**Background**

A group of rehabilitation clinics offers moxibustion: a therapist holds a burning moxa stick over a patient's back for half an hour. This ties up staff, and smoke fills the room. The group's technical department will build and service its own machine: a robot arm on a cart that carries a moxa burner over a patient lying prone on a treatment bed. It needs 60 a year.

**Goals**

- Hover, circle, peck and stroke with the head 30 to 150 mm from the skin, square to back and flanks, without touching.
- Carry 5 kg at the flange, reach 800 mm from shoulder to wrist, and turn each joint at 90°/s.
- Burn sticks of 18 x 100 mm, with 30 minutes from one filling.
- Retreat when the skin reaches 45 °C.
- Filter the smoke and return the air to the room.
- After a stop or a mains failure, lift the ember at least 100 mm before the arm goes dead. Staff must then be able to swing the arm off the patient by hand.

**Constraints**

- Tool flange to ISO 9409-1-50-4-M6; touch screen on a VESA 75 mount, its middle 1.1 to 1.5 m above the floor.
- Room on the floor 1,000 x 900 mm, with castors and pedals in any position; what hangs clear of the floor may stand out further. Mass up to 150 kg.
- No wheel may lift under a horizontal push of 100 N on the screen, with the arm stretched over the bed at full payload.
- The stop button stands on the screen and must take a blow of 150 N.
- Supply 220 V, 1,300 W at most.
- The clinics' 433 MHz hand controls must work across the room.
- Parts gripped in use stay below 50 °C.
- Spilt liquid must not reach the electrics.

# The design

**What the brief asks of the arm**

1. *Six joints.* Five could aim a round burner, but the standard flange must also take tools that aren't round, and the sixth lets the controller turn the head's upper parts clear of the forearm. Links of 380 and 420 mm give the 800 mm reach.

2. *The worst load is the arm stretched level.* With estimated link masses and 5 kg at 1.05 m, J2 needs 9.81 x (2.5x0.19 + 5x0.38 + 1.5x0.59 + 3.3x0.80 + 0.3x0.97 + 5x1.05) = 112 N m. J3 needs 51 N m by the same sum from the elbow. With the elbow bent and the burner head of about 2.4 kg pointing down, the wrist is about 0.5 m out and J2 needs about 40 N m. Treatment happens there.

**Drives that let the cables through**

3. *Hollow strain wave drives at 100:1.* A planetary gearbox with a solid sun wheel would put the cables outside, over the patient. The hollow drive leaves bores of 18, 14 and 10 mm. At 90°/s the motors turn at 15 x 100 = 1,500 rpm; the reducers are rated at 2,000.

4. *One design in three sizes, two drives each.* Motors of 1.4, 0.75 and 0.42 N m give, at 70% efficiency, 98, 52 and 29 N m continuously.

| Joint | Needed, stretched | Motor, continuous | Reducer, average / peak |
|---|---|---|---|
| J2 | 112 | 98 | 108 / 157 |
| J3 | 51 | 52 | 49 / 82 |
| J5 | 13 (5 kg at 0.25 m, plus the flange) | 29 | 39 / 54 |

J1 carries no weight on a level floor, J4 carries about what J5 does, and J6 4 N m (5 kg at 85 mm). J2 and J3 can pass through full stretch but not stay there under power. A larger shoulder drive would cure J2, at the price of a wider, heavier arm for a pose that treatment doesn't use. Instead, the controller holds the standing arm there by its brakes, which are good for 200 and 100 N m. The reducers then bear 112 and 51 N m at rest, within their peaks.

5. *The load path.* Spring-applied brakes hold 200, 100 and 40 N m at the outputs. The large flexspline's screws carry 8 x 11 kN x 0.15 x 0.015 m = 198 N m by friction; two pins add 90. J1's 60 x 90 x 13 crossed roller bearing takes the same 112 N m as a tilting moment: 2 x 112 / 0.0743 = 3.0 kN, plus about 0.1 kN for the arm's weight. The upper arm's waist, about 60 x 68 mm with a 4.5 mm wall, is stressed to 112,000 / 12,200 = 9 MPa by the standing load, and to 284,000 / 12,200 = 23 MPa if an emergency stop reaches the reducer's limit of 284 N m.

**An ember that stays at one height**

6. *The stick feeds by weight.* In a fixed holder the ember would recede 66 mm during a treatment. The head would have to follow by 66 mm, and at 30 mm from the skin it can't. Here the steel knob and stem press the stick onto a grate with 5 N, or 3.5 N less friction with the head tilted by 45° to a flank, so the ember stays 22 mm inside the mouth.

7. *The burner hangs 85 mm beside the flange's axis.* The lifted knob stands 64 + 67 = 131 mm above flange level. On the axis, the whole head would have to hang that much lower.

8. *Heat and fingers.* Grate, guard and reflector are stainless steel. Phenolic pieces separate flue from bracket, and bracket from arm. A fine mesh behind the guard catches ash and keeps fingers off the ember. The mesh itself is estimated at 120 °C. Between bars 13 mm apart a fingertip would reach it, so the guard's slots are at most 4 mm wide and the mesh sits 3 mm behind them, where ISO 13857 asks for 2. The heat of the bars and at the skin is to be tested.

9. *Sensing.* Three range sensors and a laser measure distance. Two thermopile arrays look inward from the rim and see the burner's axis from 3 to 269 mm beyond the mouth.

10. *Smoke goes down an 8 mm tube to an extractor in the cart.* At 15 l/min, about 2.85 m of tube loses 0.48 kPa/m x 2.85 = 1.4 kPa of the extractor's 2. The tube is clamped on each link, with a loop of its own at each module: 660, 880 and 720 mm.

**A stop that doesn't park the fire on the patient**

11. Cutting power at once would lock the brakes with the ember over the skin. Instead the controller lifts the head 150 mm, and after 1 s a two-channel contactor drops the 48 V whatever the controller does. A battery unit carries the same retreat when the mains fails. A release button opens J1's brake so that the arm can be swung away.

**A cart that won't tip**

12. *Castors on ears of a 12.7 mm steel ballast plate.* The plate's middle alone weighs 0.6 x 0.5 x 0.0127 x 7,850 = 30 kg. With wheels trailing inward they stand 252 mm from the arm's axis. At 122 kg, a pull toward the bed at the screen's top edge lifts a wheel at (1,197 x 0.252 - 112 - 12) / 1.40 = 127 N; the 12 N m is for screen and post. Castors inside the frame's outline would stand at 170 mm and give 57 N.

13. *The screen post is keyed.* A 150 N blow on the stop button twists the post by up to 80 N m, with the screen turned and tilted. An M8 cross screw takes 80 / 0.0228 = 3.5 kN a side, or 169 MPa on the 2.6 mm tube wall, whose S235 yields at 235. Set screws alone would rely on friction.

**How the pieces are made at 60 a year**

- Arm housings and links: A356, sand cast, then milled. Patterns suit this number; walls are 4.5 mm. The forearm's cap web is thicker than the wall that feeds it, so it is chilled.
- Drive cases: aluminium, turned, with bearing and stator seats in one chucking.
- Output hubs 7075; retainers C45; rotor shafts 42CrMo4, ground.
- Arm caps, drum, sensor ring, shelf and screen housing: PA12, printed in powder, with no tooling for curved shapes. Neck shells: PETG, printed on their sides.
- Frame, plates and spine: S235, sawn or laser cut, then welded or bolted. Panels: 5052, laser cut; the side panels have rolled corners. All laser-cut edges are deburred.
- Deck: 3 mm ABS, vacuum formed with 4° draft.
- Bought: motors, reducers, bearings, brakes, encoders, castors, supplies, contactor, extractor, sensors, screen, swivel head, aerial.

**Assembly and service**

1. Build each drive on the bench. The motor end closes while its front is open, so an anvil takes the pressing forces.
2. Fit two drives to each module, then two boards under its cap.
3. Build cart, tray and panels. Push the smoke tube into the extractor before closing the service panel.
4. Join the arm on the cart, thread power cores and bus through the joints, and close the caps last.
5. Stick aerial and foam tape to neck and shelf, then fit spine, neck, shelf, post and screen. Washers keep the screws' heads from sinking into the plastic of neck and shelf.
6. Try the head on the bench, then hang it on three screws.

In service the guard comes off by a 14° turn of its loose handle, and the tar filter pulls out. The handle is phenolic and comes in the box: three sockets in its end fit over the guard's nuts, and the guard drops onto it. The extractor's filters change through its door.

**Check against the brief**

| Target | Verdict |
|---|---|
| 30 to 150 mm from the skin | To be tested; sensors cover the range. Hovering, circling, pecking and stroking square to back and flanks aren't shown: the joints' angles over the bed are to be worked out, then tried |
| 5 kg | Met; at full stretch the brakes hold the standing arm, with 200 N m against 112 at J2 and 100 against 51 at J3 |
| 800 mm; 90°/s | Reach met: 800 mm. Speed to be tested under load; the reducers allow it |
| 30 minutes a filling | To be tested; 67 mm of feed |
| Retreat at 45 °C; 100 mm lift | To be tested; set to 45 °C and 150 mm |
| Smoke | To be tested with a loaded filter |
| Arm swung away by hand | To be tested; J1's brake opens from the battery |
| Flange, VESA 75, screen height | Flange met: four M6 on a 50 mm circle; it is 82 mm across to cover the drive, and its face is turned down to the standard's 63; VESA 75 met: four M4 at 75 x 75 mm; screen height met, 1,290 mm |
| Floor space | Met: 896 x 806 mm over the pedals; shelf and screen stand out above |
| Mass | Not shown yet: the estimate is 122 kg, but a sum by pieces comes nearer 136, within a tenth of the 150 allowed; the first machine is to be weighed, and if it is over, the ballast plate must be thinner |
| 100 N on the screen | Met by calculation: 127 N at 122 kg, 152 N at 136 kg; to be confirmed on a scale |
| 150 N on the stop | Post met; with the screen tilted by 15° the swivel resists 12 N m against 150 x 0.068 = 10.2, which is close for friction; to be tested, and a stiffer swivel head is needed if it slips |
| 1,300 W | Met: drives capped at 720 W, 24 V supply 150 W, the rest for losses and charging |
| 433 MHz | To be tested; the receiver sits among metal panels, so its aerial is in the plastic neck |
| Below 50 °C | To be tested; the barrel is estimated at 45 °C; the knob has no estimate yet, and its steel stem ends 12 mm from the ember when a stick is used up, so it may need an insulating grip; the guard, gripped at each refill, holds the hot mesh and lies 3 mm inside the mouth, too shallow for insulated grips, so a loose phenolic handle turns and carries it |
| Spilt liquid | To be tested; foam seals at arm and neck, and the same foam in the 0.6 mm seams of the neck itself, which would let liquid in |

Other weak spots:

- Joint limits are in software, with no hard stops: J1 to J3 miss them. Where they sit, and how they take up the swing of the loaded arm at 90°/s without cracking a casting, has to be worked out; they will cost a few degrees.
- The lifted knob passes wrist and forearm by only a few millimetres, so the controller limits J5. Finger gaps there need a trial. The controller keeps 25 mm to the forearm, the least for a finger in ISO 13854. Over the wrist's cap there is no room for that, so with the burner on, J6 turns only while staff hold a button; the poses this costs are to be worked out.
- At J5's far end the smoke tube bends tighter than it should. Before release its loop at the wrist must be laid wider, or J5's range cut.

The hard stops and the guard's loose handle aren't in the model that follows. Its release waits for them, for the finger gap and for the smoke tube's bend at the wrist.

design.py (build123d, millimetres) builds the pieces and their assembly, and ends with product, the parts list, where each made piece names the folder of its shop programs. Its other words: bodies: what moves as one, the first standing still; joins: how the copies of a body hold; joints: a tree, each at 0 in the pose drawn; stops: copies that meet at the end of a range; couples: gears, screws, belts and cables; cables: drawn only; order: each copy with the way it comes from, and how far; show: about six seconds of the product at work; yearly: how many are made in a year; spec: the ratings, loads, sizes and flows of such a product; drives: what moves each axis; tools: tool points with their payload; tolerances: datums, sizes and fits that matter, by piece. Part 1 of 5:

FILE: design.py
"""Cart-mounted moxibustion robot: a six-axis arm of three two-joint modules, a burner head, a cart and a console."""

import functools
import math
from bisect import bisect
from collections import defaultdict, namedtuple
from itertools import accumulate

from build123d import *


# ---- Skeleton ----
MOUNT_Z = 700  # the arm's mounting face
SHOULDER_Z, UPPER_ARM, FOREARM, HAND = 220, 380, 420, 180
POSE = (7.5, 12, 72, -14, 96, 14)  # J1 to J6, from the arm standing straight up
LIMITS = (180, 135, 150, 180, 147, 180)  # each axis alone; the controller also keeps the arm off cart, screen and itself
JOINT_SPEED, RATIO, PAYLOAD = 90, 100, 5

# ---- Fasteners: pitch, tap drill, clearance hole, head diameter, counterbore ----
# Socket screws are class 12.9. Every screw, nut and standoff in metal is set with thread locker.
Thread = namedtuple("Thread", "pitch core free head sink")
METRIC = {2.5: Thread(0.45, 2.05, 2.9, 4.5, 5), 3: Thread(0.5, 2.5, 3.4, 5.5, 6), 4: Thread(0.7, 3.3, 4.5, 7, 8), 5: Thread(0.8, 4.2, 5.5, 8.5, 9.5), 6: Thread(1, 5, 6.6, 10, 11), 8: Thread(1.25, 6.8, 9, 13, 14)}
Clinch = namedtuple("Clinch", "hole body height")
CLINCH, CLINCH_SHANK = {3: Clinch(4.2, 6.3, 1.5), 4: Clinch(5.4, 7.9, 2)}, 0.9
DRILL_POINT = 118
WASHER_M4 = (4.3, 9, 0.8)  # ISO 7089: bore, outside and height
LEAD_IN = 0.5
SLIP, BOND, RING_PLAY = 0.03, 0.05, 0.01  # play of a pilot, a bonded seat, and a clamped bearing ring
PRESS, JOURNAL, DOWEL_PRESS, NIP = 0.01, 0.006, 0.02, 0.02  # interference of a bearing in its case, on its shaft, of a dowel or tube, and of a retainer on its ring
PIN_ZONE, JIG_PIN_ZONE = 0.025, 0.07  # position tolerance of a pin hole, reamed on the mill or in a jig
SHIM = 0.2  # each ring of a crossed roller bearing is measured with its pocket, and takes the shim (0.15 to 0.35, in steps of 0.01) that gives the nip

# ---- Joint drives. z runs from the output face to the rear ----
HUB_FLANGE, HUB_PILOT, RETAINER = 9.5, 1.5, 3
CUP_BOSS, CLAMP_RING, WAVE_HUB, CUP_PIN, CUP_PIN_PLAY = 3.5, 6, 7, (3, 14), 0.06
SEAL_WIDTH, WAVE_SPRING, BRAKE_WIDTH = 4, 1.6, 12
AIR_GAP, MAGNET_OVERHANG, SHAFT_FLAT = 0.6, 2, 0.4
RIM_SCREWS, LINK_SCREWS, SPLINE_SCREWS = 8, 8, 8
LEAD_HOLE, LEAD_BUSH, SEAM_GAP, SEAM_FELT, SLEEVE_WALL = 6, 6.5, 1, 1.6, 0.35
POST_CIRCLE, POST_SHORT, POST_LONG, POST_M = 44, 6, 12, 2.5
BOARD_D, BOARD_HOLE, BOARD_T = 62, 18, 1.6
ENCODER_D, READER_SOCKET, HEADER_AT, HEADER_SIZE = 36, (14.5, 0), (4, -14.5), (17.8, 5)  # the socket: radius and angle

# The board's keyed sockets lie at its rim and face outward. size: depth, width, height; plug: how far the mated plug stands out.
Socket = namedtuple("Socket", "sold_as angle size plug grams finish")
SOCKET_MOUTH, PEG_HOLE, PEG_BACK, POWER_HOLE, POWER_BACK, POWER_PITCH = 29.5, 3, 4.6, 1.9, 13.1, 5
SOCKETS = {"Power": Socket("keyed right-angle connector pair XT30PW, 15 A, 30 A peak", 0, (10, 9.9, 5.2), 7, 3, "yellow plastic"),
           "Motor": Socket("keyed right-angle connector pair Micro-Fit 3.0, 3 pins, 8.5 A, with latch", 43, (9.9, 9.7, 5.6), 7, 1.6, "black plastic"),
           "Brake": Socket("keyed right-angle connector pair JST GH, 2 pins, with latch", 70, (4.1, 5.8, 4.3), 2, 0.2, "white plastic"),
           "Bus": Socket("keyed right-angle connector pair JST GH, 4 pins, with latch", 278, (4.1, 8.3, 4.3), 2, 0.3, "white plastic"),
           "Encoder": Socket("keyed right-angle connector pair JST GH, 6 pins, with latch", 305, (4.1, 10.8, 4.3), 2, 0.4, "white plastic")}


class Drive:
    """The sizes of one joint drive, and the levels along its axis that follow from them."""

    def __init__(self, **sizes):
        vars(self).update(sizes)
        self.case_d = self.pilot - 1
        self.skirt = self.rim + 1
        self.coil_end = (self.stator_len - self.stack) / 2
        self.z_roller = HUB_FLANGE + self.roller[2]
        self.z_cup = self.z_roller + 3
        self.z_spline = self.z_cup + self.cup
        self.z_motor = self.z_spline + self.spline_w
        self.z_front = self.z_motor + SEAL_WIDTH + 1.5
        self.z_rotor = self.z_front + self.ball[2] + 2.5
        self.z_stack = self.z_rotor + MAGNET_OVERHANG
        self.z_rear = self.z_stack + self.stack + MAGNET_OVERHANG + 1.5
        self.z_plate = self.z_stack + self.stack + self.coil_end + 1
        self.z_brake = self.z_rear + self.ball[2] + 3
        self.z_rings = self.z_brake + BRAKE_WIDTH
        self.z_reader = self.z_rings + POST_SHORT
        self.z_boards = (self.z_reader + BOARD_T + POST_SHORT, self.z_reader + 2 * BOARD_T + POST_SHORT + POST_LONG)
        self.z_clamp = self.z_cup + CUP_BOSS
        self.z_tube = self.z_clamp + 1
        self.z_shoulder = self.z_roller + SHIM - NIP
        self.z_cup_screws = self.z_clamp + CLAMP_RING - 0.5 - self.cup_screw
        self.lead_r = round((self.stator + self.stator_bore) / 4)


# rated, peak: the reducer's ratings in N m, at 2000 rpm and for starts. It bears 108, 49 and 39 on average, and 284, 147 and 108 in an emergency stop.
# At 70% efficiency the motors give 98, 52 and 29 for good, and the brakes hold 200, 100 and 40. Stretched level, the arm with its head asks about 90 of J2 and 40 of J3.
# By friction alone the flexspline's screws carry 198, 101 and 60, and its two pins 90, 73 and 59 more; the link's screws carry 226, 120 and 72, and its dowel 118, 100 and 56 more.
LARGE = Drive(name="Large", size=25, rated=67, peak=157, seam=52, way=18, rim=110, rim_pcd=103, rim_m=4, rim_screw=55, pilot=95, seam_ring=118,
              hub=68, link_pcd=47, link_m=5, link_web=9, dowel=4, roller=(60, 90, 13), roller_pitch=74.3,
              teeth_d=63.5, cup=22, boss=40, boss_bore=20, cup_pcd=30, cup_m=5, cup_n=8, cup_screw=25, spline=85, spline_w=10, spline_pcd=75, spline_m=4, spline_web=9, spline_screw=25,
              tube=(20.637, 1.2), tube_d=20.5, pin_pcd=32, lip=4, shaft_bore=21.5, ball=(25, 37, 7), ball_no=6805, ball_ring=28.8, spring_t=0.8, spring_free=2.5,
              stator=85, stack=13, stator_len=24, stator_bore=63, rotor_bore=51, coil_rim=2.2, motor_nm=1.4, brake=72, brake_nm=2,
              link_screw=20, motor_g=(164, 168, 120), gear_g=(190, 80, 150), roller_g=(180, 130), brake_g=(230, 40))
MEDIUM = Drive(name="Medium", size=20, rated=40, peak=82, seam=26, way=14, rim=94, rim_pcd=87, rim_m=3, rim_screw=25, pilot=80, seam_ring=102,
               hub=58, link_pcd=40, link_m=4, link_web=8, dowel=4, roller=(50, 80, 13), roller_pitch=64.3,
               teeth_d=50.8, cup=21, boss=32, boss_bore=16, cup_pcd=24, cup_m=4, cup_n=8, cup_screw=25, spline=70, spline_w=7.5, spline_pcd=62, spline_m=3, spline_web=7, spline_screw=20,
               tube=(15.875, 0.9), tube_d=15.8, pin_pcd=26, lip=3, shaft_bore=17, ball=(20, 32, 7), ball_no=6804, ball_ring=23.8, spring_t=0.6, spring_free=2.4,
               stator=70, stack=10, stator_len=20, stator_bore=51, rotor_bore=40, coil_rim=2, motor_nm=0.75, brake=60, brake_nm=1,
               link_screw=16, motor_g=(89, 103, 72), gear_g=(125, 55, 100), roller_g=(157, 113), brake_g=(160, 28))
SMALL = Drive(name="Small", size=17, rated=24, peak=54, seam=23, way=10, rim=78, rim_pcd=71, rim_m=3, rim_screw=25, pilot=65, seam_ring=81.5,
              hub=47, link_pcd=40, link_m=3, link_web=7, dowel=3, roller=(40, 65, 10), roller_pitch=52,
              teeth_d=43.2, cup=21, boss=27, boss_bore=12, cup_pcd=19, cup_m=4, cup_n=6, cup_screw=25, spline=60, spline_w=6.5, spline_pcd=54, spline_m=3, spline_web=8, spline_screw=20,
              tube=(12.7, 1.2), tube_d=12.6, pin_pcd=21, lip=3, shaft_bore=13.5, ball=(17, 26, 5), ball_no=6803, ball_ring=19.9, spring_t=0.5, spring_free=2.2,
              stator=50, stack=14, stator_len=22, stator_bore=35, rotor_bore=26, coil_rim=1.6, motor_nm=0.42, brake=50, brake_nm=0.4,
              link_screw=12, motor_g=(69, 43, 49), gear_g=(75, 30, 45), roller_g=(86, 64), brake_g=(105, 18))

# ---- The arm's skin ----
# A row is one cross-section: (ax, az, bx, bz) are its ends on the two outlines in the XZ plane, then its half width and fullness.
# A module's origin is where its axes cross; +z points to its roll joint and +x to its cap. The rows run 4 past each machined end.
CAST_WALL, CAP_WALL, COLLAR = 4.5, 2.5, 14
LUG, LUG_DEPTH, CAP_M, CAP_SEAT, CAP_PILOT = 9, 11, 3, 4, 1.5  # cap screws
SHOULDER_SEAM, ELBOW_SEAM, WRIST_SEAM = 0, 32, 48  # from the roll axis to the face of the bending joint
SHOULDER_NECK, ELBOW_NECK, WRIST_NECK = 158, 154, 143  # from the bending axis to the face of the roll joint
SHOULDER_ROWS = ((-61, 162, 61, 162, 61, 2), (-61, 142, 63, 142, 61, 2), (-60, 120, 70, 120, 60, 2), (-52, 100, 81, 97, 59, 2.05), (-34, 85, 95, 70, 57, 2.1), (-11, 76, 107, 40, 57, 2.1),
                 (2, 69, 115, 8, 58, 2.15), (7, 65, 113, -22, 59, 2.3), (7, 62, 97, -48, 60, 2.4), (4, 61, 66, -59, 60, 2.15), (1, 60, 32, -60, 60, 2), (-4, 60, -4, -60, 60, 2))
ELBOW_ROWS = ((-52, 158, 52, 158, 52, 2), (-51, 140, 51, 140, 51, 2), (-48, 116, 53, 114, 48, 2), (-46, 92, 65, 86, 48, 2.05), (-39, 72, 84, 55, 49, 2.15), (-30, 62, 98, 22, 50, 2.25),
              (-26, 58, 102, -8, 51, 2.35), (-26, 55, 94, -35, 52, 2.4), (-28, 53, 68, -49, 52, 2.25), (-30, 52, 35, -52, 52, 2.05), (-33, 52, 0, -52, 52, 2), (-36, 52, -36, -52, 52, 2))
WRIST_ROWS = ((-41, 147, 41, 147, 41, 2), (-41, 128, 42, 128, 41, 2), (-40, 108, 47, 106, 41, 2), (-40, 86, 58, 76, 42, 2.05), (-40, 68, 72, 44, 43, 2.15), (-40, 57, 83, 12, 44, 2.3),
              (-41, 52, 87, -14, 45, 2.45), (-42, 49, 79, -35, 46, 2.5), (-44, 47, 55, -45, 46, 2.3), (-46, 46, 22, -46, 46, 2.05), (-49, 45, -16, -46, 45, 2), (-52, 45, -52, -45, 45, 2))
UPPER_ARM_ROWS = ((3, 60, 3, -60, 60, 2), (-4, 60, -30, -60, 60, 2), (-9, 61, -64, -60, 60, 2.1), (-14, 63, -90, -45, 60, 2.3), (-18, 66, -103, -14, 55, 2.35), (-22, 72, -102, 24, 46, 2.25),
                  (-24, 84, -94, 68, 38, 2.1), (-20, 106, -83, 114, 34, 2.05), (-3, 138, -62, 162, 34, 2), (28, 172, -30, 206, 35, 2), (65, 216, 7, 241, 34, 2), (94, 266, 34, 274, 34, 2.05),
                  (114, 316, 42, 301, 39, 2.1), (126, 358, 43, 316, 46, 2.25), (125, 394, 41, 323, 51, 2.35), (108, 420, 38, 326, 52, 2.3), (82, 432, 35, 327, 52, 2.1), (56, 432, 32, 328, 52, 2), (29, 432, 29, 328, 52, 2))
FOREARM_ROWS = ((52, 151, -52, 151, 52, 2), (52, 175, -52, 175, 52, 2), (52, 200, -52, 200, 52, 2), (41, 225, -49, 227, 44, 2), (20, 252, -53, 260, 35, 2), (-8, 280, -70, 290, 31, 2), (-37, 310, -93, 318, 30, 2),
                (-53, 340, -111, 348, 31, 2.05), (-58, 361, -122, 382, 36, 2.15), (-58, 371, -128, 414, 41, 2.3), (-57, 374, -121, 443, 44, 2.35), (-55, 375, -102, 462, 44, 2.15), (-51, 376, -75, 464, 44, 2), (-45, 376, -45, 464, 44, 2))

# A cap is the part of a skin beyond a plane. round_end and tip: two points of that plane in XZ; screws: (along, across) from round_end toward the tip.
Cap = namedtuple("Cap", "rows round_end tip side screws")
SHOULDER_CAP = Cap(SHOULDER_ROWS, (58, -60), (78, 104), 1, ((38, 46), (38, -46), (137, 0)))
ELBOW_CAP = Cap(ELBOW_ROWS, (36, -52), (64, 84), 1, ((36, 41.5), (36, -41.5), (118, 0)))
WRIST_CAP = Cap(WRIST_ROWS, (28, -46), (58, 76), 1, ((42, 37.5), (42, -37.5), (106, 0)))
ARM_ROOT_CAP = Cap(UPPER_ARM_ROWS, (-66, -58), (-88, 94), -1, ((32, 40), (32, -40), (122, 0)))
ARM_TIP_CAP = Cap(UPPER_ARM_ROWS, (71, 432), (105, 294), 1, ((30, 36), (30, -36), (118, 0)))
FOREARM_CAP = Cap(FOREARM_ROWS, (-98, 462), (-110, 346), -1, ((26, 25), (26, -25), (88, 0)))

# ---- Base and flanges ----
BASE_D, BASE_FLANGE_D, BASE_FLANGE_T, BASE_FLOOR, BASE_SINK, BASE_PCD, BASE_DOWEL, BASE_DOWEL_SEAT = 122, 180, 14, 10, 5.5, 158, 6, 9
FLANGE_T, RADIAL_SCREWS, RADIAL_M = 14, 8, 4
TOOL_D, TOOL_PCD, TOOL_RECESS, TOOL_RECESS_DEPTH, TOOL_M, TOOL_PIN = 63, 50, 31.5, 5, 6, 6  # ISO 9409-1-50-4-M6
TOOL_SKIRT_D, TOOL_STEP = 82, 8  # behind its face the tool flange widens to cover the drive

# ---- Head. Its origin lies on the burner's axis, level with the tool flange; z points down to the patient ----
HEAD_OFFSET = 85
ADAPTER_D, ADAPTER_H, ADAPTER_BORE, ADAPTER_WEB, ADAPTER_PLAY, SPACER_T, BRACKET_T = 63, 44, 20, 22, 0.08, 6, 6.35
HEAD_SCREWS, HEAD_M, HEAD_PLUG = (200, 270, 340), 5, (14, 30)  # the head hangs on three screws that stand clear of the drum
Z_BRACKET = ADAPTER_H + SPACER_T
Z_DRUM, Z_MOUTH = Z_BRACKET + BRACKET_T, 172
BARREL_D, BARREL_BORE, BARREL_WEB, BARREL_PCD, BARREL_TURN, BOSS_D, BOSS_H = 72, 48, 30, 64, 45, 32, 6
KNOB_D, KNOB_H = 32, 64
STEM_D, STEM_END, STEM_BORE, STEM_HOLLOW, STEM_FLAT, STEM_PLAY = 20, 138, 13, 80, 2, 0.2
MOXA_D, MOXA_L, MOXA_FEED, MOXA_SOCKET, SOCKET_ENDS = 18, 100, 67, 22, (18.6, 17.2)  # half a standard stick; the lifted knob passes under wrist and forearm
KEEPER_Z, KEEPER_TURN, KEEPER_SCREW, KEEPER_GAP = 7, 235, 12, 0.6  # the screw that keeps the holder in
FEED_SWITCH_Z, FEED_MAGNET, FEED_LEAD_AT, SWITCH_D = 20, (3, 2), (-24, -42), 4  # a Hall switch finds the stem's magnet when the stick is used up
DRUM_D, DRUM_NECK_D, DRUM_FLARE, DRUM_SHOULDER, DRUM_ROUND, DRUM_WALL = 174, 80, 67, 80, 38, 3
FLUE_D, FLUE_BORE, FLUE_FLANGE, FILTER_D, FILTER_BORE, FILTER_L, INSULATOR_T = 56, 42, 4, 37, 27, 48, 6
SLEEVE_TUBE, SLEEVE_Z = (22.225, 0.7), (32, 126)
REFLECTOR_PCD, REFLECTOR_T, REFLECTOR_TOP, REFLECTOR_MOUTH, REFLECTOR_RIM, REFLECTOR_DEPTH = 49, 0.91, 62, 100, 124, 60
RING_T, RING_BACK, MESH_T, LINER_D, LINER_T, LINER_H, LINER_WRAP, SENSOR_CIRCLE, RING_PCD = 5, 5, 0.6, 130, 3, 49, 359, 152, 156
GUARD_D, GUARD_T, GUARD_BAR, GUARD_PITCH, STUD_PCD, STUD_SHOULDER, STUD_HEAD, BAYONET_TURN = 128, 1.52, 2.2, 6, 115, (4, 2), (7, 2), 14
GRATE_PCD, GRATE_POST, GRATE_STUD, GRATE_T, GRIP_NUT = 80, 12, 8, 1.52, (12, 2.5)
MESH_SPACER = (3.4, 7, 3)  # bore, outside and height: it keeps the hot mesh out of a fingertip's reach
Z_RIM, Z_FLUE = Z_MOUTH - RING_T, Z_DRUM + DRUM_WALL + INSULATOR_T
Z_REFLECTOR, Z_GUARD = Z_RIM - REFLECTOR_DEPTH, Z_RIM + STUD_SHOULDER[1] - GUARD_T
Z_MESH = Z_GUARD - MESH_SPACER[2] - MESH_T
Z_EMBER = Z_MESH - GRATE_POST - GRATE_T
LASER_AT, LASER_SIZE, LASER_EYE = (43, -42), (16, 36, 40), (45, -55)
THERMOMETER_AT, THERMOMETER_SIZE, THERMOMETER_EYE = (-69, -18), (34, 14, 8), (-71, -18)
HEAD_CABLE_AT, SMOKE_TURN, SPOT_FACE = (0, -76), 228, 1.2
SMOKE_PORT, FLUE_PORT = (Rot(0, 0, SMOKE_TURN) * Pos(r, 0, z) * Rot(0, 90, 0) for r, z in ((DRUM_D / 2, 102), (FLUE_D / 2, 96)))
# Two thermopile arrays look in from the rim. Each sees the burner's axis from 3 to 270 beyond the mouth, and the controller takes the hottest pixel
SKIN_TURNS, SKIN_TILT, SKIN_FIELD = (30, 150), 50, 70
SKIN_EYES = [Rot(0, 0, turn) * Pos(73, 0, Z_MOUTH - 3.5) * Rot(0, -SKIN_TILT, 0) for turn in SKIN_TURNS]
DETENT_TURN, GUARD_SWITCH_TURN, DETENT_SIZE, GUARD_SWITCH_L = 60, 172, (4, 5, 3), 12  # the ball plunger: body, length and ball
SMOKE_TUBE, TIE_T = 8, 1.2
TUBE_SQUEEZE, CLIP_L, CLIP_RATCHET = 0.4, 12, (3, 4, 6)  # the deck's bush and the clip on each link close on the smoke tube

# ---- Cart ----
CART_X, FRAME_L, FRAME_W, TUBE, TUBE_WALL, TUBE_R = 26, 600, 500, 38.1, 2, 4
RAIL_BOLTS, RAIL_SCREWS, SPACER_TUBE, SPACER_HOLE = (-226, -110, 110, 226), (-270, 0, 270), (12.7, 1.5), 12.8
BALLAST_T, ARM_PLATE_T, TRAY_T, PANEL_T, SPINE_T = 12.7, 15.88, 1.9, 2.28, 4.76
CASTOR_H, CASTOR_D, CASTOR_TRAIL, CASTOR_HOLES, CASTOR_GRID, CASTOR_X = 128, 100, 38, (80, 60), (670, 580), 95
EAR_SIZE, EAR_ROOT, EAR_ROUND = (112, 96), 130, 18
Z_FRAME, Z_FRAME_TOP = CASTOR_H + BALLAST_T, MOUNT_Z - ARM_PLATE_T
Z_TRAY = Z_FRAME + TUBE
TRAY_L, TRAY_W, TRAY_LIP, TRAY_BEND = 496, 490, 20, 2
PANEL_Z, PANEL_H, PANEL_CORNER, PANEL_FLANGE, END_PANEL_W, END_SCREWS = 142, 548, 36, 40, 420, (42, 274, 506)
RIVET_HEAD, RIVET_HOLE, PANEL_HOLE, DECK_REST = 1, 6, 5.2, (30, 400, 32)
PANELS_APART = FRAME_W + 2 * RIVET_HEAD
DECK_POST, DECK_T, DECK_L, DECK_W, DECK_SKIRT, DECK_CORNER, DECK_EDGE, DECK_DRAFT = 15, 3, 696, 520, 42, 46, 9, 4
DECK_Z = MOUNT_Z + DECK_POST + DECK_T
DECK_SCREWS, DECK_HOLE, TUBE_OUTLET = [(x, y) for x in (-95, 180) for y in (-215, 215)], 190, (150, -50)
INLET_AT, INLET_CUT, INLET_SCREWS, INLET_TABS, EARTH_AT = (-110, 140), (27.5, 47.5), 40, 32, (-195, 58)
ROCKER_AT, ROCKER_TILT, C14_Y, C13_L, PLUG_AT, PLUG_SIZE, CORD_D = (0, 14, 2), 9, -13.5, 55, (-200, 450), (40, 32, 26), 7
PANEL_EARTH, PLATE_EARTH = 320, (-70, 170)
WELL_SEAL, NECK_SEAL = (192, 216, 21), (3, 0.9)  # keep spilt liquid out of the cart: bore, outside and free height; width and free height
EXTRACTOR_AT, EXTRACTOR_SIZE, EXTRACTOR_FLANGE, EXTRACTOR_SCREWS, EXTRACTOR_INLET = (92, 310), (130, 180, 120), (160, 210, 3), (146, 196), 75
PAST_EXTRACTOR = 170  # the service panel's wires run this far into the cart before they turn
RELEASE_AT, BUTTON_D, BUTTON_DEEP, BUTTON_TRAVEL = (-120, 470), 16, 26, 2
LUG_PALM, LUG_BARREL, LUG_END, LOCK_WASHER_T = (10, 0.8), (3.9, 2.3, 5), 14, 1.2  # ring terminals DIN 46234 5-2.5, for the earth wires of 1.5 mm2

# The units on the tray. size: length, width, height; its terminals stand in a row on a step at +x.
Unit = namedtuple("Unit", "sold_as size at terminals grams finish")
UNIT_STEP, UNIT_FOOT = 16, 3
UNITS = {"Drive supply": Unit("enclosed power supply 48 V 1000 W, 21 A, with fans", (295, 127, 41), (-55, -135), 7, 1950, "aluminium"),
         "Logic supply": Unit("power supply 24 V 150 W, 6.5 A, in a vented case", (159, 97, 30), (-125, -8), 7, 480, "aluminium"),
         "Mains filter": Unit("mains filter 250 V 10 A, with covered terminals", (85, 54, 40), (-135, 95), 5, 210, "nickel"),
         "Safety contactor": Unit("two-channel safety contactor 48 V 25 A DC, coil 24 V, with precharge, 1 s off-delay, reset, feedback and release input", (80, 110, 100), (160, -150), 10, 620, "yellow plastic"),
         "Circuit breaker": Unit("electronic circuit breaker 48 V 15 A DC", (44, 50, 70), (238, -150), 2, 120, "grey plastic"),
         "Backup unit": Unit("DC UPS 48 V 15 A and 24 V 4 A, LiFePO4 battery 100 Wh with protection and thermistor", (140, 150, 95), (195, 120), 10, 2400, "grey paint"),
         "Braking clamp": Unit("braking clamp 54 V with resistor 200 W", (110, 60, 40), (200, -40), 4, 420, "aluminium"),
         "Motion controller": Unit("motion controller 24 V 20 W with CAN master, a fused 24 V bus supply and 8 inputs and outputs", (150, 100, 50), (50, -8), 10, 750, "black anodised"),
         "Interface computer": Unit("fanless computer 24 V 40 W", (180, 120, 50), (20, 135), 6, 1400, "black anodised"),
         "Remote receiver": Unit("remote control receiver 433 MHz, 24 V 1 W", (60, 40, 24), (-150, 170), 2, 40, "black plastic"),
         "Earth bar": Unit("earth bar, 9 ways", (32, 100, 20), (-198, 160), 9, 330, "brass")}

# ---- Console ----
NECK_W, NECK_FOOT, NECK_BACK, NECK_APEX, NECK_THROAT, NECK_EDGE, SHELL_WALL, SHELL_GAP = 376, 207, 357, (336, 969), 70, 9, 3, 0.6
TOP_SLOPE, UNDER_Z, UNDER_SLOPE, NECK_TOE = 3.3, 898, 2.2, 1.8
SHELF_SEAM, SHELF_END, SHELF_CORNER, HANDLE_SEAM, HANDLE_GROOVE = 470, 722, 85, 634.5, (2, 0.8)
DISH_X, DISH_SIZE, DISH_DEPTH, GRIP_X, GRIP_SIZE = 558, (146, 320), 10, 668, (36, 250)
RIB_Y, RIB_END, SPINE_FOOT_X, SPINE_FOOT, SPINE_BOLTS, SPINE_TOP_Z = 25, 636, 287, (130, 200), (60, 150), 956
SPINE_TIE, SPINE_TIE_HOLES = (60, 300), (30, 260)
SUPPORT_D, SUPPORT_WALL, SUPPORT_BEND, SOCKET_D, SOCKET_Z = 25.4, 2.6, 45, 38, (920, 984)
SCREEN_X, SCREEN_Y, SCREEN_Z, SCREEN_W, SCREEN_H, SCREEN_BACK, SCREEN_BEZEL = 610, -440, 1290, 300, 225, 37, 13
WINDOW, WINDOW_RISE, DISPLAY, PANEL_DEPTH, VESA = (252, 160), 9, (222, 134), 10, 75
PAD_GRID, PAD_SIZE, PAD_GAP = (220, 90), (10, 4), 2.7  # foam behind the touch panel
SUPPORT_X, POST_AT = 385, (494, -140)
SUPPORT_PATH = [(SUPPORT_X, 0, SOCKET_Z[0] + 5), (SUPPORT_X, 0, 1009), (*POST_AT, 1144), (*POST_AT, 1206)]
COVER_D, COVER_L, COVER_MOUTH = 32, 170, 24  # on the slanted part of the post
KNEE_D, KNEE_SPIGOT, KNEE_BORE, CROSS_SCREW = 34, 14, 14, (8, 35)
# The screen turns and tilts on a friction gimbal: how far its axes and its flange lie behind the screen, its block, and its flange's screws
SWIVEL_AXIS, SWIVEL_BACK, SWIVEL_BLOCK, SWIVEL_EAR, SWIVEL_SCREWS, SWIVEL_FLANGE = 32, 64, 32, 3, (30, 20), (44, 40, 6)
SCREEN_TURN, SCREEN_TILT, LINK_DROP, SCREEN_GROMMET = (-15, 90), (-15, 15), 40, Pos(0, -72, 0) * Rot(180, 0, 0)
TRUNK_D, TRUNK_TIES, TRUNK_SIDE = 7, (0.4, 0.8), (-0.1, -0.75, -0.65)  # the screen's cable, where it is tied along the slanted post, and on which side
STOP_PLACE, STOP_RIBS = Pos(-SCREEN_W / 2, -67, 20) * Rot(0, -90, 0), 46
ON_BUTTON = Pos(-SCREEN_W / 2, 74, 20) * Rot(0, -90, 0)
SCREEN_INLET = Pos(-13, -SCREEN_H / 2, 20) * Rot(90, 0, 0)


# ======== Modelling helpers ========
UP, DOWN = (Align.CENTER, Align.CENTER, Align.MIN), (Align.CENTER, Align.CENTER, Align.MAX)
FLIP = Rot(180, 0, 0)


def corners(points):
    """An outline from points; a third number chamfers that corner."""
    out = []
    for before, point, after in zip([points[-1], *points], points, [*points[1:], points[0]]):
        here = Vector(*point[:2])
        out += [tuple(here + (Vector(*other[:2]) - here).normalized() * point[2])[:2] for other in (before, after)] if len(point) > 2 else [point]
    return out


def half_section(points):
    """The sketch in the XZ plane that a turned shape is revolved from: points are (radius, z)."""
    with BuildSketch(Plane.XZ, mode=Mode.PRIVATE) as sketch:
        with BuildLine():
            Polyline(*corners(points), close=True)
        make_face()
    return sketch.sketch


def turned(points):
    return Solid.revolve(Face(Wire.make_polygon([(r, 0, z) for r, z in corners(points)])), 360, Axis.Z)


def ring(bore, outside, z0, z1):
    return [(bore / 2, z0), (outside / 2, z0), (outside / 2, z1), (bore / 2, z1)]


def polar(r, angle, z=0):
    return (r * math.cos(math.radians(angle)), r * math.sin(math.radians(angle)), z)


def bolt_circle(pcd, count, z, start=0, facing=1):
    """Places round the z axis, each with its +z pointing out of the face: up, or down if facing is -1."""
    return [Pos(polar(pcd / 2, start + 360 * k / count, z)) * (Rot() if facing > 0 else FLIP) for k in range(count)]


def spokes(r, z, angles):
    """Places on a cylinder, each with its +z pointing outward."""
    return [Rot(0, 0, angle) * Pos(r, 0, z) * Rot(0, 90, 0) for angle in angles]


# A set of like holes. Each goes in along the -z of its place. kind: drilled, tapped or reamed; sink: a counterbore (diameter, depth); cone: a countersink's diameter; fine: a fine thread's pitch.
Holes = namedtuple("Holes", "places kind d depth through sink cone fine", defaults=(False, None, None, None))


def tapped(places, m, depth, through=False):
    return Holes(places, "tapped", m, depth, through)


def clearance(places, m, depth, sink=0):
    return Holes(places, "drilled", METRIC[m].free, depth, True, (METRIC[m].sink, sink) if sink else None)


def pilot_drill(h):
    """Diameter and full depth of the drill that starts these holes."""
    if h.fine:
        return h.d - h.fine, h.depth + 2 * h.fine
    if h.kind == "tapped":
        return METRIC[h.d].core, h.depth + 2 * METRIC[h.d].pitch
    return (round(h.d - 0.2, 1), h.depth + 0.8) if h.kind == "reamed" else (h.d, h.depth)


def drill(*sets):
    """Cuts sets of holes out of the part that is being built."""
    tools = []
    for h in sets:
        r, (d, depth) = h.d / 2, pilot_drill(h)
        if h.sink:
            mouth = [(h.sink[0] / 2, 0.5), (h.sink[0] / 2, -h.sink[1]), (r, -h.sink[1])]
        else:
            mouth = [(h.cone / 2 + 0.5, 0.5), (r, r - h.cone / 2)] if h.cone else [(r, 0.5)]
        if h.through:
            floor = [(r, -h.depth - 0.5), (0, -h.depth - 0.5)]
        else:
            floor = [(r, -h.depth), *([(d / 2, -h.depth), (d / 2, -depth)] if d < h.d else []), (0, -depth - d / 2 / math.tan(math.radians(DRILL_POINT / 2)))]
        tool = turned([(0, 0.5), *mouth, *floor])
        tools += [tool.moved(place) for place in h.places]
    add(tools, mode=Mode.SUBTRACT)


def moved(holes, place):
    return [h._replace(places=[place * p for p in h.places]) for h in holes]


def section(ax, az, bx, bz, half, n):
    """Half the outline from point a to point b of the XZ plane, bulging by half toward +y. n: 2 an ellipse, 3 full."""
    a, b = Vector(ax, 0, az), Vector(bx, 0, bz)
    mid, turns = (a + b) / 2, [k * math.pi / 100 for k in range(1, 100)]
    fine = [a, *(mid + (a - mid) * math.copysign(abs(math.cos(t)) ** (2 / n), math.cos(t)) + Vector(0, half * math.sin(t) ** (2 / n), 0) for t in turns), b]
    run = [0, *accumulate((q - p).length for p, q in zip(fine, fine[1:]))]
    spots = [(bisect(run, s := run[-1] * k / 10) - 1, s) for k in range(1, 10)]
    points = [a, *(fine[i] + (fine[i + 1] - fine[i]) * ((s - run[i]) / (run[i + 1] - run[i])) for i, s in spots), b]
    return Edge.make_spline(points, [Vector(0, way * run[-1] / 10, 0) for way in (1, -1)], parameters=list(range(11)), scale=False)


@functools.cache
def faired(rows):
    """Close rows at even steps, on smooth curves that follow the given rows and never overshoot them."""
    steps = [(math.dist(p[:2], q[:2]) + math.dist(p[2:4], q[2:4])) / 2 for p, q in zip(rows, rows[1:])]
    rates = [[(v - u) / h for u, v in zip(p, q)] for p, q, h in zip(rows, rows[1:], steps)]
    slopes = [rates[0], *([2 * p * q / (p + q) if p * q > 0 else 0 for p, q in zip(r, s)] for r, s in zip(rates, rates[1:])), rates[-1]]
    laid, count = [], 5 * len(rows)
    for i in range(count):
        s, k = i * sum(steps) / (count - 1), 0
        while k < len(steps) - 1 and s > steps[k]:
            s, k = s - steps[k], k + 1
        t, h = s / steps[k], steps[k]
        laid.append([(1 + 2 * t) * (1 - t) ** 2 * u + t * (1 - t) ** 2 * h * p + t * t * (3 - 2 * t) * v + t * t * (t - 1) * h * q for u, v, p, q in zip(rows[k], rows[k + 1], slopes[k], slopes[k + 1])])
    for _ in range(4):
        laid = [laid[0], *([(u + 2 * v + w) / 4 for u, v, w in zip(*laid[k - 1:k + 2])] for k in range(1, count - 1)), laid[-1]]
    return laid


def inset(rows, k, wall):
    """The faired row k, moved in by a wall."""
    laid = faired(rows)
    before, row, after = laid[max(k - 1, 0)], laid[k], laid[min(k + 1, len(laid) - 1)]
    hand = wall * math.copysign(1, (rows[1][1] - rows[0][1]) * (rows[0][2] - rows[0][0]) - (rows[1][0] - rows[0][0]) * (rows[0][3] - rows[0][1]))
    a, b = (Vector(*row[i:i + 2]) + Vector(after[i + 1] - before[i + 1], before[i] - after[i]).normalized() * way * hand for i, way in ((0, 1), (2, -1)))
    return (a.X, a.Y, b.X, b.Y, row[4] - wall, row[5])


@functools.cache
def body(rows, wall=0.0):
    """The smooth solid lofted through rows. With wall: the room inside it."""
    outlines = [section(*inset(rows, k, wall)) for k in range(len(faired(rows)))]
    side = Face.make_surface_from_array_of_points([[edge.position_at(k / 24) for k in range(25)] for edge in outlines], tol=0.08, min_deg=3, max_deg=3)
    lids = [Face(Wire([edge, edge.mirror(Plane.XZ)])) for edge in side.edges().sort_by(Axis.Y)[-2:]]
    return Solid(Shell([side, side.mirror(Plane.XZ), *lids]))


# ======== Joint drive: made pieces. Each is turned from its outline, then drilled ========
def rim_places(s, z, facing=-1):
    return bolt_circle(s.rim_pcd, RIM_SCREWS, z, 180 / RIM_SCREWS, facing)


def keeper_places(s, z):
    return bolt_circle(s.rim_pcd, 2, z, 0, -1)


def link_places(s, z):
    return bolt_circle(s.link_pcd, LINK_SCREWS, z, 180 / LINK_SCREWS, -1)


def dowel_place(s, z, facing=-1):
    return bolt_circle(s.link_pcd, 1, z, 0, facing)


def cup_places(s, z):
    return bolt_circle(s.cup_pcd, s.cup_n, z, 0, -1)


def cup_pin_places(s, z, facing=1):
    """Between two of the flexspline's screws."""
    return bolt_circle(s.pin_pcd, 2, z, 180 / s.cup_n, facing)


def cup_pin_holes(s, z, depth, play=SLIP):
    return Holes(cup_pin_places(s, z, -1), "reamed", CUP_PIN[0] + play, depth, True)


def spline_places(s, z):
    return bolt_circle(s.spline_pcd, SPLINE_SCREWS, z, 0, -1)


def plate_places(s, z):
    return bolt_circle((s.case_d + s.stator) / 2, 4, z, 45)


def brake_places(s, z):
    return bolt_circle(s.brake - 7, 3, z, 30)


def post_places(z):
    return bolt_circle(POST_CIRCLE, 3, z, 90)


def output_hub_outline(s):
    seat, end = (s.roller[0] - RING_PLAY) / 2, s.z_roller - 3
    pilot = (s.hub - SLIP) / 2
    return [(s.way / 2, 0, 0.8), (pilot, 0, LEAD_IN), (pilot, HUB_FLANGE, 0.3), (seat, HUB_FLANGE), (seat, end, LEAD_IN), (s.way / 2, end, 0.3)]


def output_hub_holes(s):
    return [tapped(link_places(s, 0), s.link_m, 2 * s.link_m + (3 if s.link_pcd < s.roller[0] else 0)), Holes(dowel_place(s, 0), "reamed", s.dowel - DOWEL_PRESS, 5),
            clearance(cup_places(s, 0), s.cup_m, s.z_roller - 3)._replace(sink=(METRIC[s.cup_m].head + 0.5, s.z_cup_screws)),
            Holes(cup_pin_places(s, s.z_roller - 3), "reamed", CUP_PIN[0] - DOWEL_PRESS, 5)]


def make_output_hub(s):
    with BuildPart() as hub:
        revolve(half_section(output_hub_outline(s)), Axis.Z)
        drill(*output_hub_holes(s))
    return hub.part


def inner_retainer_outline(s):
    spigot, rim, pilot, z = (s.roller[0] - SLIP) / 2, s.roller[0] / 2 + 3, (s.boss_bore - SLIP) / 2, s.z_roller
    return [(s.way / 2, z - 3), (spigot, z - 3, LEAD_IN), (spigot, s.z_shoulder), (rim, s.z_shoulder), (rim, z + 2.5, 0.3), (s.boss / 2, z + 2.5), (s.boss / 2, s.z_cup), (pilot, s.z_cup), (pilot, s.z_cup + 3, 0.3), (s.way / 2, s.z_cup + 3)]


def inner_retainer_holes(s):
    return [clearance(cup_places(s, s.z_roller - 3), s.cup_m, 6), cup_pin_holes(s, s.z_roller - 3, 6)]


def make_inner_retainer(s):
    with BuildPart() as retainer:
        revolve(half_section(inner_retainer_outline(s)), Axis.Z)
        drill(*inner_retainer_holes(s))
    return retainer.part


def outer_retainer_outline(s):
    bore, z = s.roller[1] / 2 - 4, HUB_FLANGE - RETAINER
    return [(bore, z, 0.3), (s.rim / 2, z, LEAD_IN), (s.rim / 2, HUB_FLANGE), (bore, HUB_FLANGE, 0.3)]


def outer_retainer_holes(s):
    return [clearance(rim_places(s, HUB_FLANGE - RETAINER) + keeper_places(s, HUB_FLANGE - RETAINER), s.rim_m, RETAINER)]


def make_outer_retainer(s):
    with BuildPart() as retainer:
        revolve(half_section(outer_retainer_outline(s)), Axis.Z)
        drill(*outer_retainer_holes(s))
    return retainer.part


def clamp_ring_outline(s):
    seat, top = (s.tube_d - DOWEL_PRESS) / 2, s.z_clamp + CLAMP_RING
    return [(s.way / 2, s.z_clamp), (s.boss / 2, s.z_clamp, LEAD_IN), (s.boss / 2, top, 0.3), (seat, top, 0.3), (seat, s.z_tube), (s.way / 2, s.z_tube)]


def clamp_ring_holes(s):
    return [tapped(cup_places(s, s.z_clamp), s.cup_m, CLAMP_RING, True)]


def make_clamp_ring(s):
    with BuildPart() as clamp:
        revolve(half_section(clamp_ring_outline(s)), Axis.Z)
        drill(*clamp_ring_holes(s))
    return clamp.part


def make_cable_tube(s):
    """Turns with the output: it keeps the cables off the rotor and carries the absolute encoder's ring. It is ground outside, and pressed to the clamp ring's shoulder."""
    with BuildPart() as tube:
        with BuildSketch(Plane.XY.offset(s.z_tube)):
            Circle(s.tube_d / 2)
            Circle(s.tube[0] / 2 - s.tube[1], mode=Mode.SUBTRACT)
        extrude(amount=s.z_reader - 1.5 - s.z_tube)
    return tube.part


def gear_case_outline(s):
    seat, room, cup, pilot, web, end = (s.roller[1] + RING_PLAY) / 2, s.roller[1] / 2 - 2, s.teeth_d / 2 + 1.5, (s.pilot - SLIP) / 2, s.z_spline - s.spline_web, s.z_motor - 2
    return [(seat, HUB_FLANGE, LEAD_IN), (s.rim / 2, HUB_FLANGE), (s.rim / 2, s.seam), (pilot, s.seam), (pilot, end, LEAD_IN), ((s.spline + SLIP) / 2, end, LEAD_IN),
            ((s.spline + SLIP) / 2, s.z_spline), (cup, s.z_spline), (cup, web), (room, web), (room, s.z_shoulder), (seat, s.z_shoulder)]


def gear_case_holes(s):
    return [clearance(rim_places(s, HUB_FLANGE), s.rim_m, s.seam - HUB_FLANGE), tapped(keeper_places(s, HUB_FLANGE), s.rim_m, 9),
            clearance(bolt_circle(s.spline_pcd, SPLINE_SCREWS, s.z_spline), s.spline_m, s.spline_web)]


def make_gear_case(s):
    with BuildPart() as case:
        revolve(half_section(gear_case_outline(s)), Axis.Z)
        drill(*gear_case_holes(s))
    return case.part


def motor_case_outline(s):
    seal, web, seat, stator, floor = s.ball[0] / 2 + 4, s.ball[0] / 2 + 3, (s.ball[1] - PRESS) / 2, (s.stator + BOND) / 2, s.z_stack - s.coil_end - 1
    recess = (s.spline + SLIP) / 2
    return [(seal, s.z_motor, 0.3), (recess, s.z_motor), (recess, s.z_motor - 1.5, 0.3), (s.case_d / 2, s.z_motor - 1.5, 0.3), (s.case_d / 2, s.z_plate + 2, 0.3), (stator, s.z_plate + 2, LEAD_IN),
            (stator, s.z_stack), (s.stator / 2 - 1, s.z_stack), (s.stator / 2 - 1, floor), (seat, floor, LEAD_IN), (seat, s.z_front), (web, s.z_front), (web, s.z_front - 1), (seal, s.z_front - 1)]


def motor_case_holes(s):
    return [tapped(spline_places(s, s.z_motor), s.spline_m, 7), tapped(plate_places(s, s.z_plate + 2), 2.5, 7)]


def make_motor_case(s):
    with BuildPart() as case:
        revolve(half_section(motor_case_outline(s)), Axis.Z)
        drill(*motor_case_holes(s))
    return case.part


def rear_plate_outline(s):
    seat, lip, spigot, floor = (s.ball[1] + 0.024) / 2, s.ball[0] / 2 + 3, s.stator / 2, s.z_rear + s.ball[2] + WAVE_SPRING
    boss = s.ball[1] / 2 + 2.5
    return [(seat, s.z_rear, LEAD_IN), (boss, s.z_rear, 0.3), (boss, s.z_plate), (spigot, s.z_plate, LEAD_IN), (spigot, s.z_plate + 2), (s.case_d / 2, s.z_plate + 2),
            (s.case_d / 2, s.z_brake, LEAD_IN), (lip, s.z_brake), (lip, floor), (seat, floor)]


def rear_plate_holes(s):
    thick = s.z_brake - s.z_plate
    return [clearance(plate_places(s, s.z_brake), 2.5, thick - 2), tapped(brake_places(s, s.z_brake), 2.5, thick, True), Holes([Pos(s.lead_r, 0, s.z_brake)], "drilled", LEAD_HOLE, thick, True)]


def make_rear_plate(s):
    with BuildPart() as plate:
        revolve(half_section(rear_plate_outline(s)), Axis.Z)
        drill(*rear_plate_holes(s))
    return plate.part


def rotor_shaft_outline(s):
    r, step, seat, z = (s.ball[0] + JOURNAL) / 2, s.ball[0] / 2 + 1.25, (s.rotor_bore - SLIP) / 2, s.z_front + s.ball[2]
    front, rear = s.z_spline - WAVE_HUB + 1.5, s.z_rings + 2
    return [(s.shaft_bore / 2, front), (r, front, LEAD_IN), (r, z), (step, z), (step, z + 1), (s.rotor_bore / 2 + 1.5, z + 1), (s.rotor_bore / 2 + 1.5, s.z_rotor), (seat, s.z_rotor),
            (seat, s.z_rear - 1.5, LEAD_IN), (step, s.z_rear - 1.5), (step, s.z_rear), (r, s.z_rear), (r, rear, LEAD_IN), (s.shaft_bore / 2, rear)]


def shaft_flats(s):
    """From and to along z: under the wave generator's set screw, and under the brake's hub, which stops at the flat's end."""
    return (s.z_spline - WAVE_HUB, s.z_spline), (s.z_brake + 1, s.z_rings + 3)


def make_rotor_shaft(s):
    with BuildPart() as shaft:
        revolve(half_section(rotor_shaft_outline(s)), Axis.Z)
        for z0, z1 in shaft_flats(s):
            with Locations((s.ball[0] / 2 - SHAFT_FLAT, 0, z0)):
                Box(2, s.ball[0], z1 - z0, align=(Align.MIN, Align.CENTER, Align.MIN), mode=Mode.SUBTRACT)
    return shaft.part


def socket_place(name):
    """On a board's top, at the socket's mouth, with x pointing out of it."""
    return Rot(0, 0, SOCKETS[name].angle) * Pos(SOCKET_MOUTH, 0, BOARD_T)


def make_drive_board():
    with BuildPart() as board:
        with BuildSketch():
            Circle(BOARD_D / 2)
            Circle(BOARD_HOLE / 2, mode=Mode.SUBTRACT)
            with Locations(*[p.position for p in post_places(0)]):
                Circle(1.35, mode=Mode.SUBTRACT)
            with Locations(polar(SOCKET_MOUTH - PEG_BACK, SOCKETS["Motor"].angle)):
                Circle(PEG_HOLE / 2, mode=Mode.SUBTRACT)
            with Locations(polar(SOCKET_MOUTH - POWER_BACK, SOCKETS["Power"].angle)), GridLocations(0, POWER_PITCH, 1, 2):
                Circle(POWER_HOLE / 2, mode=Mode.SUBTRACT)
        extrude(amount=BOARD_T)
    return board.part


def make_connector(name):
    """A socket with its plug, drawn as one and without pins"""
    (depth, width, height), plug = SOCKETS[name].size, SOCKETS[name].plug
    with BuildPart() as pair:
        Box(depth, width, height, align=(Align.MAX, Align.CENTER, Align.MIN))
        chamfer(pair.edges().filter_by(Axis.X).group_by(Axis.Y)[0].sort_by(Axis.Z)[-1], 0.5)  # its key
        with Locations((0, 0, 0.3)):
            Box(plug, width - 0.8, height - 0.6, align=(Align.MIN, Align.CENTER, Align.MIN))
    return pair.part


# ======== Joint drive: bought units, drawn where they sit on the drive's axis ========
def make_roller_outer(s):
    p, h, z = s.roller_pitch / 2, 0.27 * s.roller[2], (HUB_FLANGE + s.z_roller) / 2
    with BuildPart() as race:
        revolve(half_section([(p + 0.25, HUB_FLANGE), (s.roller[1] / 2, HUB_FLANGE, 0.6), (s.roller[1] / 2, s.z_roller, 0.6), (p + 0.25, s.z_roller), (p + 0.25, z + h), (p + 0.25 + h, z), (p + 0.25, z - h)]), Axis.Z)
    return race.part

def make_roller_inner(s):
    """The row of crossed rollers is drawn as one ridge on this ring"""
    p, h, z = s.roller_pitch / 2, 0.27 * s.roller[2], (HUB_FLANGE + s.z_roller) / 2
    with BuildPart() as race:
        revolve(half_section([(s.roller[0] / 2, HUB_FLANGE, 0.6), (p - 0.25, HUB_FLANGE), (p - 0.25, z - h), (p, z - h), (p + h, z), (p, z + h), (p - 0.25, z + h), (p - 0.25, s.z_roller), (s.roller[0] / 2, s.z_roller, 0.6)]), Axis.Z)
    return race.part


def make_circular_spline(s):
    """The fine teeth of both splines are drawn as smooth faces"""
    with BuildPart() as spline:
        revolve(half_section([(s.teeth_d / 2 + 0.05, s.z_spline), (s.spline / 2, s.z_spline, LEAD_IN), (s.spline / 2, s.z_motor, LEAD_IN), (s.teeth_d / 2 + 0.05, s.z_motor)]), Axis.Z)
        drill(clearance(spline_places(s, s.z_spline), s.spline_m, s.spline_w))
    return spline.part


def make_flexspline(s):
    r, b, z, top = s.teeth_d / 2 - 0.2, s.boss / 2, s.z_cup, s.z_motor - 0.5
    with BuildPart() as cup:
        revolve(half_section([(s.boss_bore / 2, z), (b, z), (b, z + 0.3), (r - 0.3, z + 0.3, 2), (r - 0.3, s.z_spline - 0.6), (r, s.z_spline), (r, top), (r - 0.9, top),
                              (r - 0.9, z + 0.9, 1.7), (b, z + 0.9), (b, s.z_clamp), (s.boss_bore / 2, s.z_clamp)]), Axis.Z)
        drill(clearance(cup_places(s, z), s.cup_m, CUP_BOSS), cup_pin_holes(s, z, CUP_BOSS, CUP_PIN_PLAY))
    return cup.part


def set_screw_places(s, r):
    return spokes(r, s.z_spline - 3, (0, 90))


def make_wave_generator(s):
    """Hollow type, with its hub inside the cup. Its ellipse of a few tenths isn't drawn"""
    r, bore, hub, z, top, ball = s.teeth_d / 2 - 1.25, s.ball[0] / 2 + 0.01, s.ball[0] / 2 + 4.5, s.z_spline, s.z_motor - 0.8, 0.035 * s.teeth_d
    race, level = 0.41 * s.teeth_d, (s.z_spline + s.z_motor) / 2
    with BuildPart() as plug:
        revolve(half_section([(s.shaft_bore / 2, z - WAVE_HUB), (hub, z - WAVE_HUB), (hub, z), (r, z, 0.3), (r, top), (race + ball, top), (race + ball, level), (race - ball, level), (race - ball, top),
                              (bore, top, 0.3), (bore, z - WAVE_HUB + 1.5), (s.shaft_bore / 2, z - WAVE_HUB + 1.5)]), Axis.Z)
        with Locations((0, 0, level)), PolarLocations(race, 23):
            Cylinder(0.8 * ball, top - level - 0.3, align=UP)  # the balls of its thin bearing
        drill(tapped(set_screw_places(s, hub), 3, 4.5, True))
    return plug.part


def stator_slots(s):
    outer, inner = s.stator / 2 - s.coil_rim, s.stator_bore / 2 + 1.3
    with BuildSketch(Plane.XY.offset(s.z_stack), mode=Mode.PRIVATE) as slots, PolarLocations((outer + inner) / 2, 18, 10):
        Rectangle(outer - inner - 0.6, inner / 6)
    return slots.sketch


def make_stator_stack(s):
    with BuildPart() as stack:
        revolve(half_section(ring(s.stator_bore, s.stator, s.z_stack, s.z_stack + s.stack)), Axis.Z)
        extrude(stator_slots(s), amount=s.stack, mode=Mode.SUBTRACT)
    return stack.part


def make_stator_windings(s):
    outer, inner = s.stator / 2 - s.coil_rim, s.stator_bore / 2 + 1.3
    with BuildPart() as windings:
        extrude(stator_slots(s), amount=s.stack)
        for face, side in ((s.z_stack, -1), (s.z_stack + s.stack, 1)):
            end = face + side * s.coil_end
            revolve(half_section([(inner, face), (outer, face), (outer, end, 1.2), (inner, end, 1.2)]), Axis.Z)
            with Locations((0, 0, end)), PolarLocations((outer + inner) / 2, 18, 10):
                Box(outer - inner + 2, 1, s.coil_end, mode=Mode.SUBTRACT)  # between the coils
    return windings.part


def make_motor_rotor(s):
    outer = s.stator_bore / 2 - AIR_GAP
    with BuildPart() as rotor:
        with BuildSketch(Plane.XY.offset(s.z_rotor)):
            Circle(outer)
            Circle(s.rotor_bore / 2, mode=Mode.SUBTRACT)
            with PolarLocations(outer, 20):
                Rectangle(4, 0.5, mode=Mode.SUBTRACT)  # between the magnets
        extrude(amount=s.stack + 2 * MAGNET_OVERHANG)
    return rotor.part


def make_ball_inner(s):
    """The row of balls is drawn as one ridge on this ring"""
    r, z, h = s.ball_ring / 2, s.ball[2] / 2, (s.ball[1] - s.ball[0]) / 14
    with BuildPart() as race:
        revolve(half_section([(s.ball[0] / 2, 0), (r, 0), (r, z - h), (r + h, z), (r, z + h), (r, 2 * z), (s.ball[0] / 2, 2 * z)]), Axis.Z)
    return race.part


def make_ball_outer(s):
    r, z, h = s.ball_ring / 2 + 0.2, s.ball[2] / 2, (s.ball[1] - s.ball[0]) / 14 - 0.15
    with BuildPart() as race:
        revolve(half_section([(r, 0), (s.ball[1] / 2, 0, 0.3), (s.ball[1] / 2, 2 * z, 0.3), (r, 2 * z), (r, z + h), (r + h, z), (r, z - h)]), Axis.Z)
    return race.part


def make_lip_seal(s):
    r, z = s.ball[0] / 2, s.z_front - 1
    with BuildPart() as seal:
        revolve(half_section([(r + 0.6, z), (r + 4, z, 0.3), (r + 4, z - SEAL_WIDTH), (r + 3, z - SEAL_WIDTH), (r + 3, z - 1), (r + 1.4, z - 1), (r + 1.2, z - 3.4), (r, z - 3.4), (r, z - 2.6)]), Axis.Z)
    return seal.part


def make_v_ring(s):
    """Sits on the cable tube and runs on the wave generator's hub: it keeps the grease out of the rotor's bore."""
    r, z, face = s.tube_d / 2, s.z_clamp + CLAMP_RING, s.z_spline - WAVE_HUB
    with BuildPart() as seal:
        revolve(half_section([(r - 0.15, z), (r + s.lip - 1, z), (r + s.lip - 0.5, face - 2.2), (r + 1.2, face - 2), (r + s.lip, face - 0.5), (r + s.lip, face + 0.1), (r + s.lip - 0.6, face + 0.1), (r - 0.15, face - 1.6)]), Axis.Z)
    return seal.part


def make_outer_shim(s):
    return make_bush(ring(s.roller[1] - 4, s.roller[1] - 0.2, s.z_roller, s.z_shoulder))


def make_inner_shim(s):
    return make_bush(ring(s.roller[0] + 0.2, s.roller[0] + 6, s.z_roller, s.z_shoulder))


def make_wave_spring(s):
    """Three waves, drawn at the working height. It keeps the rotor on its front bearing against the wave generator's thrust."""
    sheet = s.spring_t
    wave, turns = (WAVE_SPRING - sheet) / 2, range(0, 360, 10)
    rims = [Edge.make_spline([polar(r, a, wave + wave * math.cos(math.radians(3 * a))) for a in turns], periodic=True) for r in (s.ball[1] / 2 - 2.3, s.ball[1] / 2 - 0.2)]
    with BuildPart() as spring:
        extrude(Face.make_surface_from_curves(*rims), amount=sheet, dir=(0, 0, 1))
    return spring.part


def make_brake_body(s):
    """End plate, armature and coil as one; the disc runs in the slot between them."""
    r, bore, z = s.brake / 2, s.ball[0] / 2 + 4, s.z_brake
    with BuildPart() as brake:
        revolve(half_section([(bore, z), (r, z), (r, z + 2), (r - 0.6, z + 2), (r - 0.6, z + 5), (r, z + 5), (r, s.z_rings, LEAD_IN), (bore, s.z_rings), (bore, z + 5), (r - 8, z + 5), (r - 8, z + 2), (bore, z + 2)]), Axis.Z)
        with Locations((s.lead_r - 3, 0, z)):
            Box(12, 6, BRAKE_WIDTH, align=(Align.MIN, Align.CENTER, Align.MIN), mode=Mode.SUBTRACT)  # way for the motor's leads
        drill(clearance(brake_places(s, s.z_rings), 2.5, BRAKE_WIDTH), tapped(post_places(s.z_rings), POST_M, 6.5))
    return brake.part


def make_brake_disc(s):
    bore, z = s.ball[0] / 2 + 0.02, s.z_brake
    with BuildPart() as disc:
        revolve(half_section([(bore, z + 1), (bore + 3.5, z + 1), (bore + 3.5, z + 2.1), (s.brake / 2 - 8.5, z + 2.1), (s.brake / 2 - 8.5, z + 4.9), (bore + 3.5, z + 4.9), (bore + 3.5, z + 10), (bore, z + 10)]), Axis.Z)
        with Locations((bore - SHAFT_FLAT, 0, z + 1)):
            Box(1, 8, 9, align=(Align.MIN, Align.CENTER, Align.MIN))  # the bore's flat
    return disc.part


def make_motor_encoder_ring(s):
    """Pressed on the shaft's end until its hub holds the brake's; a puller grips behind its disc."""
    r, z, lip = s.ball[0] / 2 - PRESS / 2, s.z_rings, s.shaft_bore / 2 + 0.3
    with BuildPart() as disc:
        revolve(half_section([(r, z - 2, 0.3), (r + 3, z - 2), (r + 3, z + 1), (ENCODER_D / 2, z + 1), (ENCODER_D / 2, s.z_reader - 1), (r + 2, s.z_reader - 1), (r + 2, z + 2.6), (lip, z + 2.6), (lip, z + 2.1), (r, z + 2.1)]), Axis.Z)
    return disc.part


def make_output_encoder_ring(s):
    """Pressed on the cable tube up to its lip, by which it is drawn off again."""
    r, bore, rim, end = (s.tube_d - DOWEL_PRESS) / 2, s.tube[0] / 2 - s.tube[1], s.ball[0] / 2 + 1.5, s.z_reader - 1.5
    with BuildPart() as disc:
        revolve(half_section([(r, s.z_rings + 3, 0.2), (rim, s.z_rings + 3), (rim, end + 0.5), (bore, end + 0.5), (bore, end), (r, end)]), Axis.Z)
    return disc.part


def make_encoder_reader(s):
    posts = [p.position for p in post_places(0)]
    with BuildPart() as reader:
        with BuildSketch(Plane.XY.offset(s.z_reader)):
            Circle(ENCODER_D / 2 + 1)
            with Locations(*posts):
                Circle(4.5)
                Circle(1.35, mode=Mode.SUBTRACT)
            Circle(s.way / 2 + 1, mode=Mode.SUBTRACT)
        extrude(amount=BOARD_T)
        with Locations((-16, 0, s.z_reader), (-s.ball[0] / 2, 0, s.z_reader)):
            Box(2.5, 3, 0.6, align=DOWN)  # one sensor over each ring
        with Locations(Rot(0, 0, READER_SOCKET[1]) * Pos(READER_SOCKET[0], 0, s.z_reader + BOARD_T)):
            Box(5, 9, 3.5, align=UP)  # keyed socket
    return reader.part


def make_seam_ring(s):
    """Drawn free: the link squeezes it by 37%."""
    with BuildPart() as seal:
        revolve(half_section(ring(s.rim + 0.4, s.seam_ring, s.seam - SEAM_FELT, s.seam)), Axis.Z)
    return seal.part


def make_cable_sleeve(s):
    """Lines the bore of the hub, so that the cables twist against plastic."""
    return make_bush(ring(s.way - BOND - 2 * SLEEVE_WALL, s.way - BOND, 0, s.z_tube))


def make_lead_bush():
    return make_bush(ring(LEAD_HOLE - 1, LEAD_HOLE - BOND, -LEAD_BUSH, 0))


def make_cable_grip(s):
    """A split rubber bush in the reader's hole. Its slot squeezes the cores, and takes their pull and twist off the board."""
    r, z = s.way / 2 + 1, s.z_reader
    with BuildPart() as grip:
        revolve(half_section([(0, z - 0.5), (r + 0.5, z - 0.5), (r + 0.5, z), (r, z), (r, z + BOARD_T), (r + 1, z + BOARD_T), (r + 1, z + BOARD_T + 2, 0.5), (0, z + BOARD_T + 2)]), Axis.Z)
        with BuildSketch(Plane.XY.offset(z)):
            SlotOverall(8.8, 2.6, rotation=90)
        extrude(amount=5, both=True, mode=Mode.SUBTRACT)
    return grip.part


def make_stacking_header():
    with BuildPart() as header:
        Box(*HEADER_SIZE, POST_LONG, align=UP)
    return header.part


# ======== Standard fasteners: the origin is the middle of the face that bears on the work ========
def hex_socket(top, across, depth):
    return Solid.extrude(Face(Wire.make_polygon([polar(across / math.sqrt(3), 60 * k, top) for k in range(6)])), (0, 0, -depth))


KEY_SIZE = {2.5: 2, 3: 2.5, 4: 3, 5: 4, 6: 5, 8: 6}


def make_screw(standard, m, length):
    r = m / 2
    if standard == "ISO4762":
        head, key = [(0, m), (METRIC[m].head / 2, m, 0.08 * m), (METRIC[m].head / 2, 0), (r, 0)], KEY_SIZE[m]
    elif standard == "ISO7380":
        head, key = [(0, 0.55 * m), (0.39 * m, 0.55 * m), (0.86 * m, 0.22 * m), (0.95 * m, 0.08 * m), (0.95 * m, 0), (r, 0)], round(1.2 * m) / 2
    elif standard == "ISO10642":
        head, key = [(0, 0), (1.12 * m, 0), (r, -0.62 * m)], round(1.2 * m) / 2
    else:
        head, key = [(0, 0), (r, 0)], r
    with BuildPart() as screw:
        revolve(half_section([*head, (r, -length, 0.1 * m), (0, -length)]), Axis.Z)
        add(hex_socket(head[0][1], key, 0.45 * m), mode=Mode.SUBTRACT)
    return screw.part
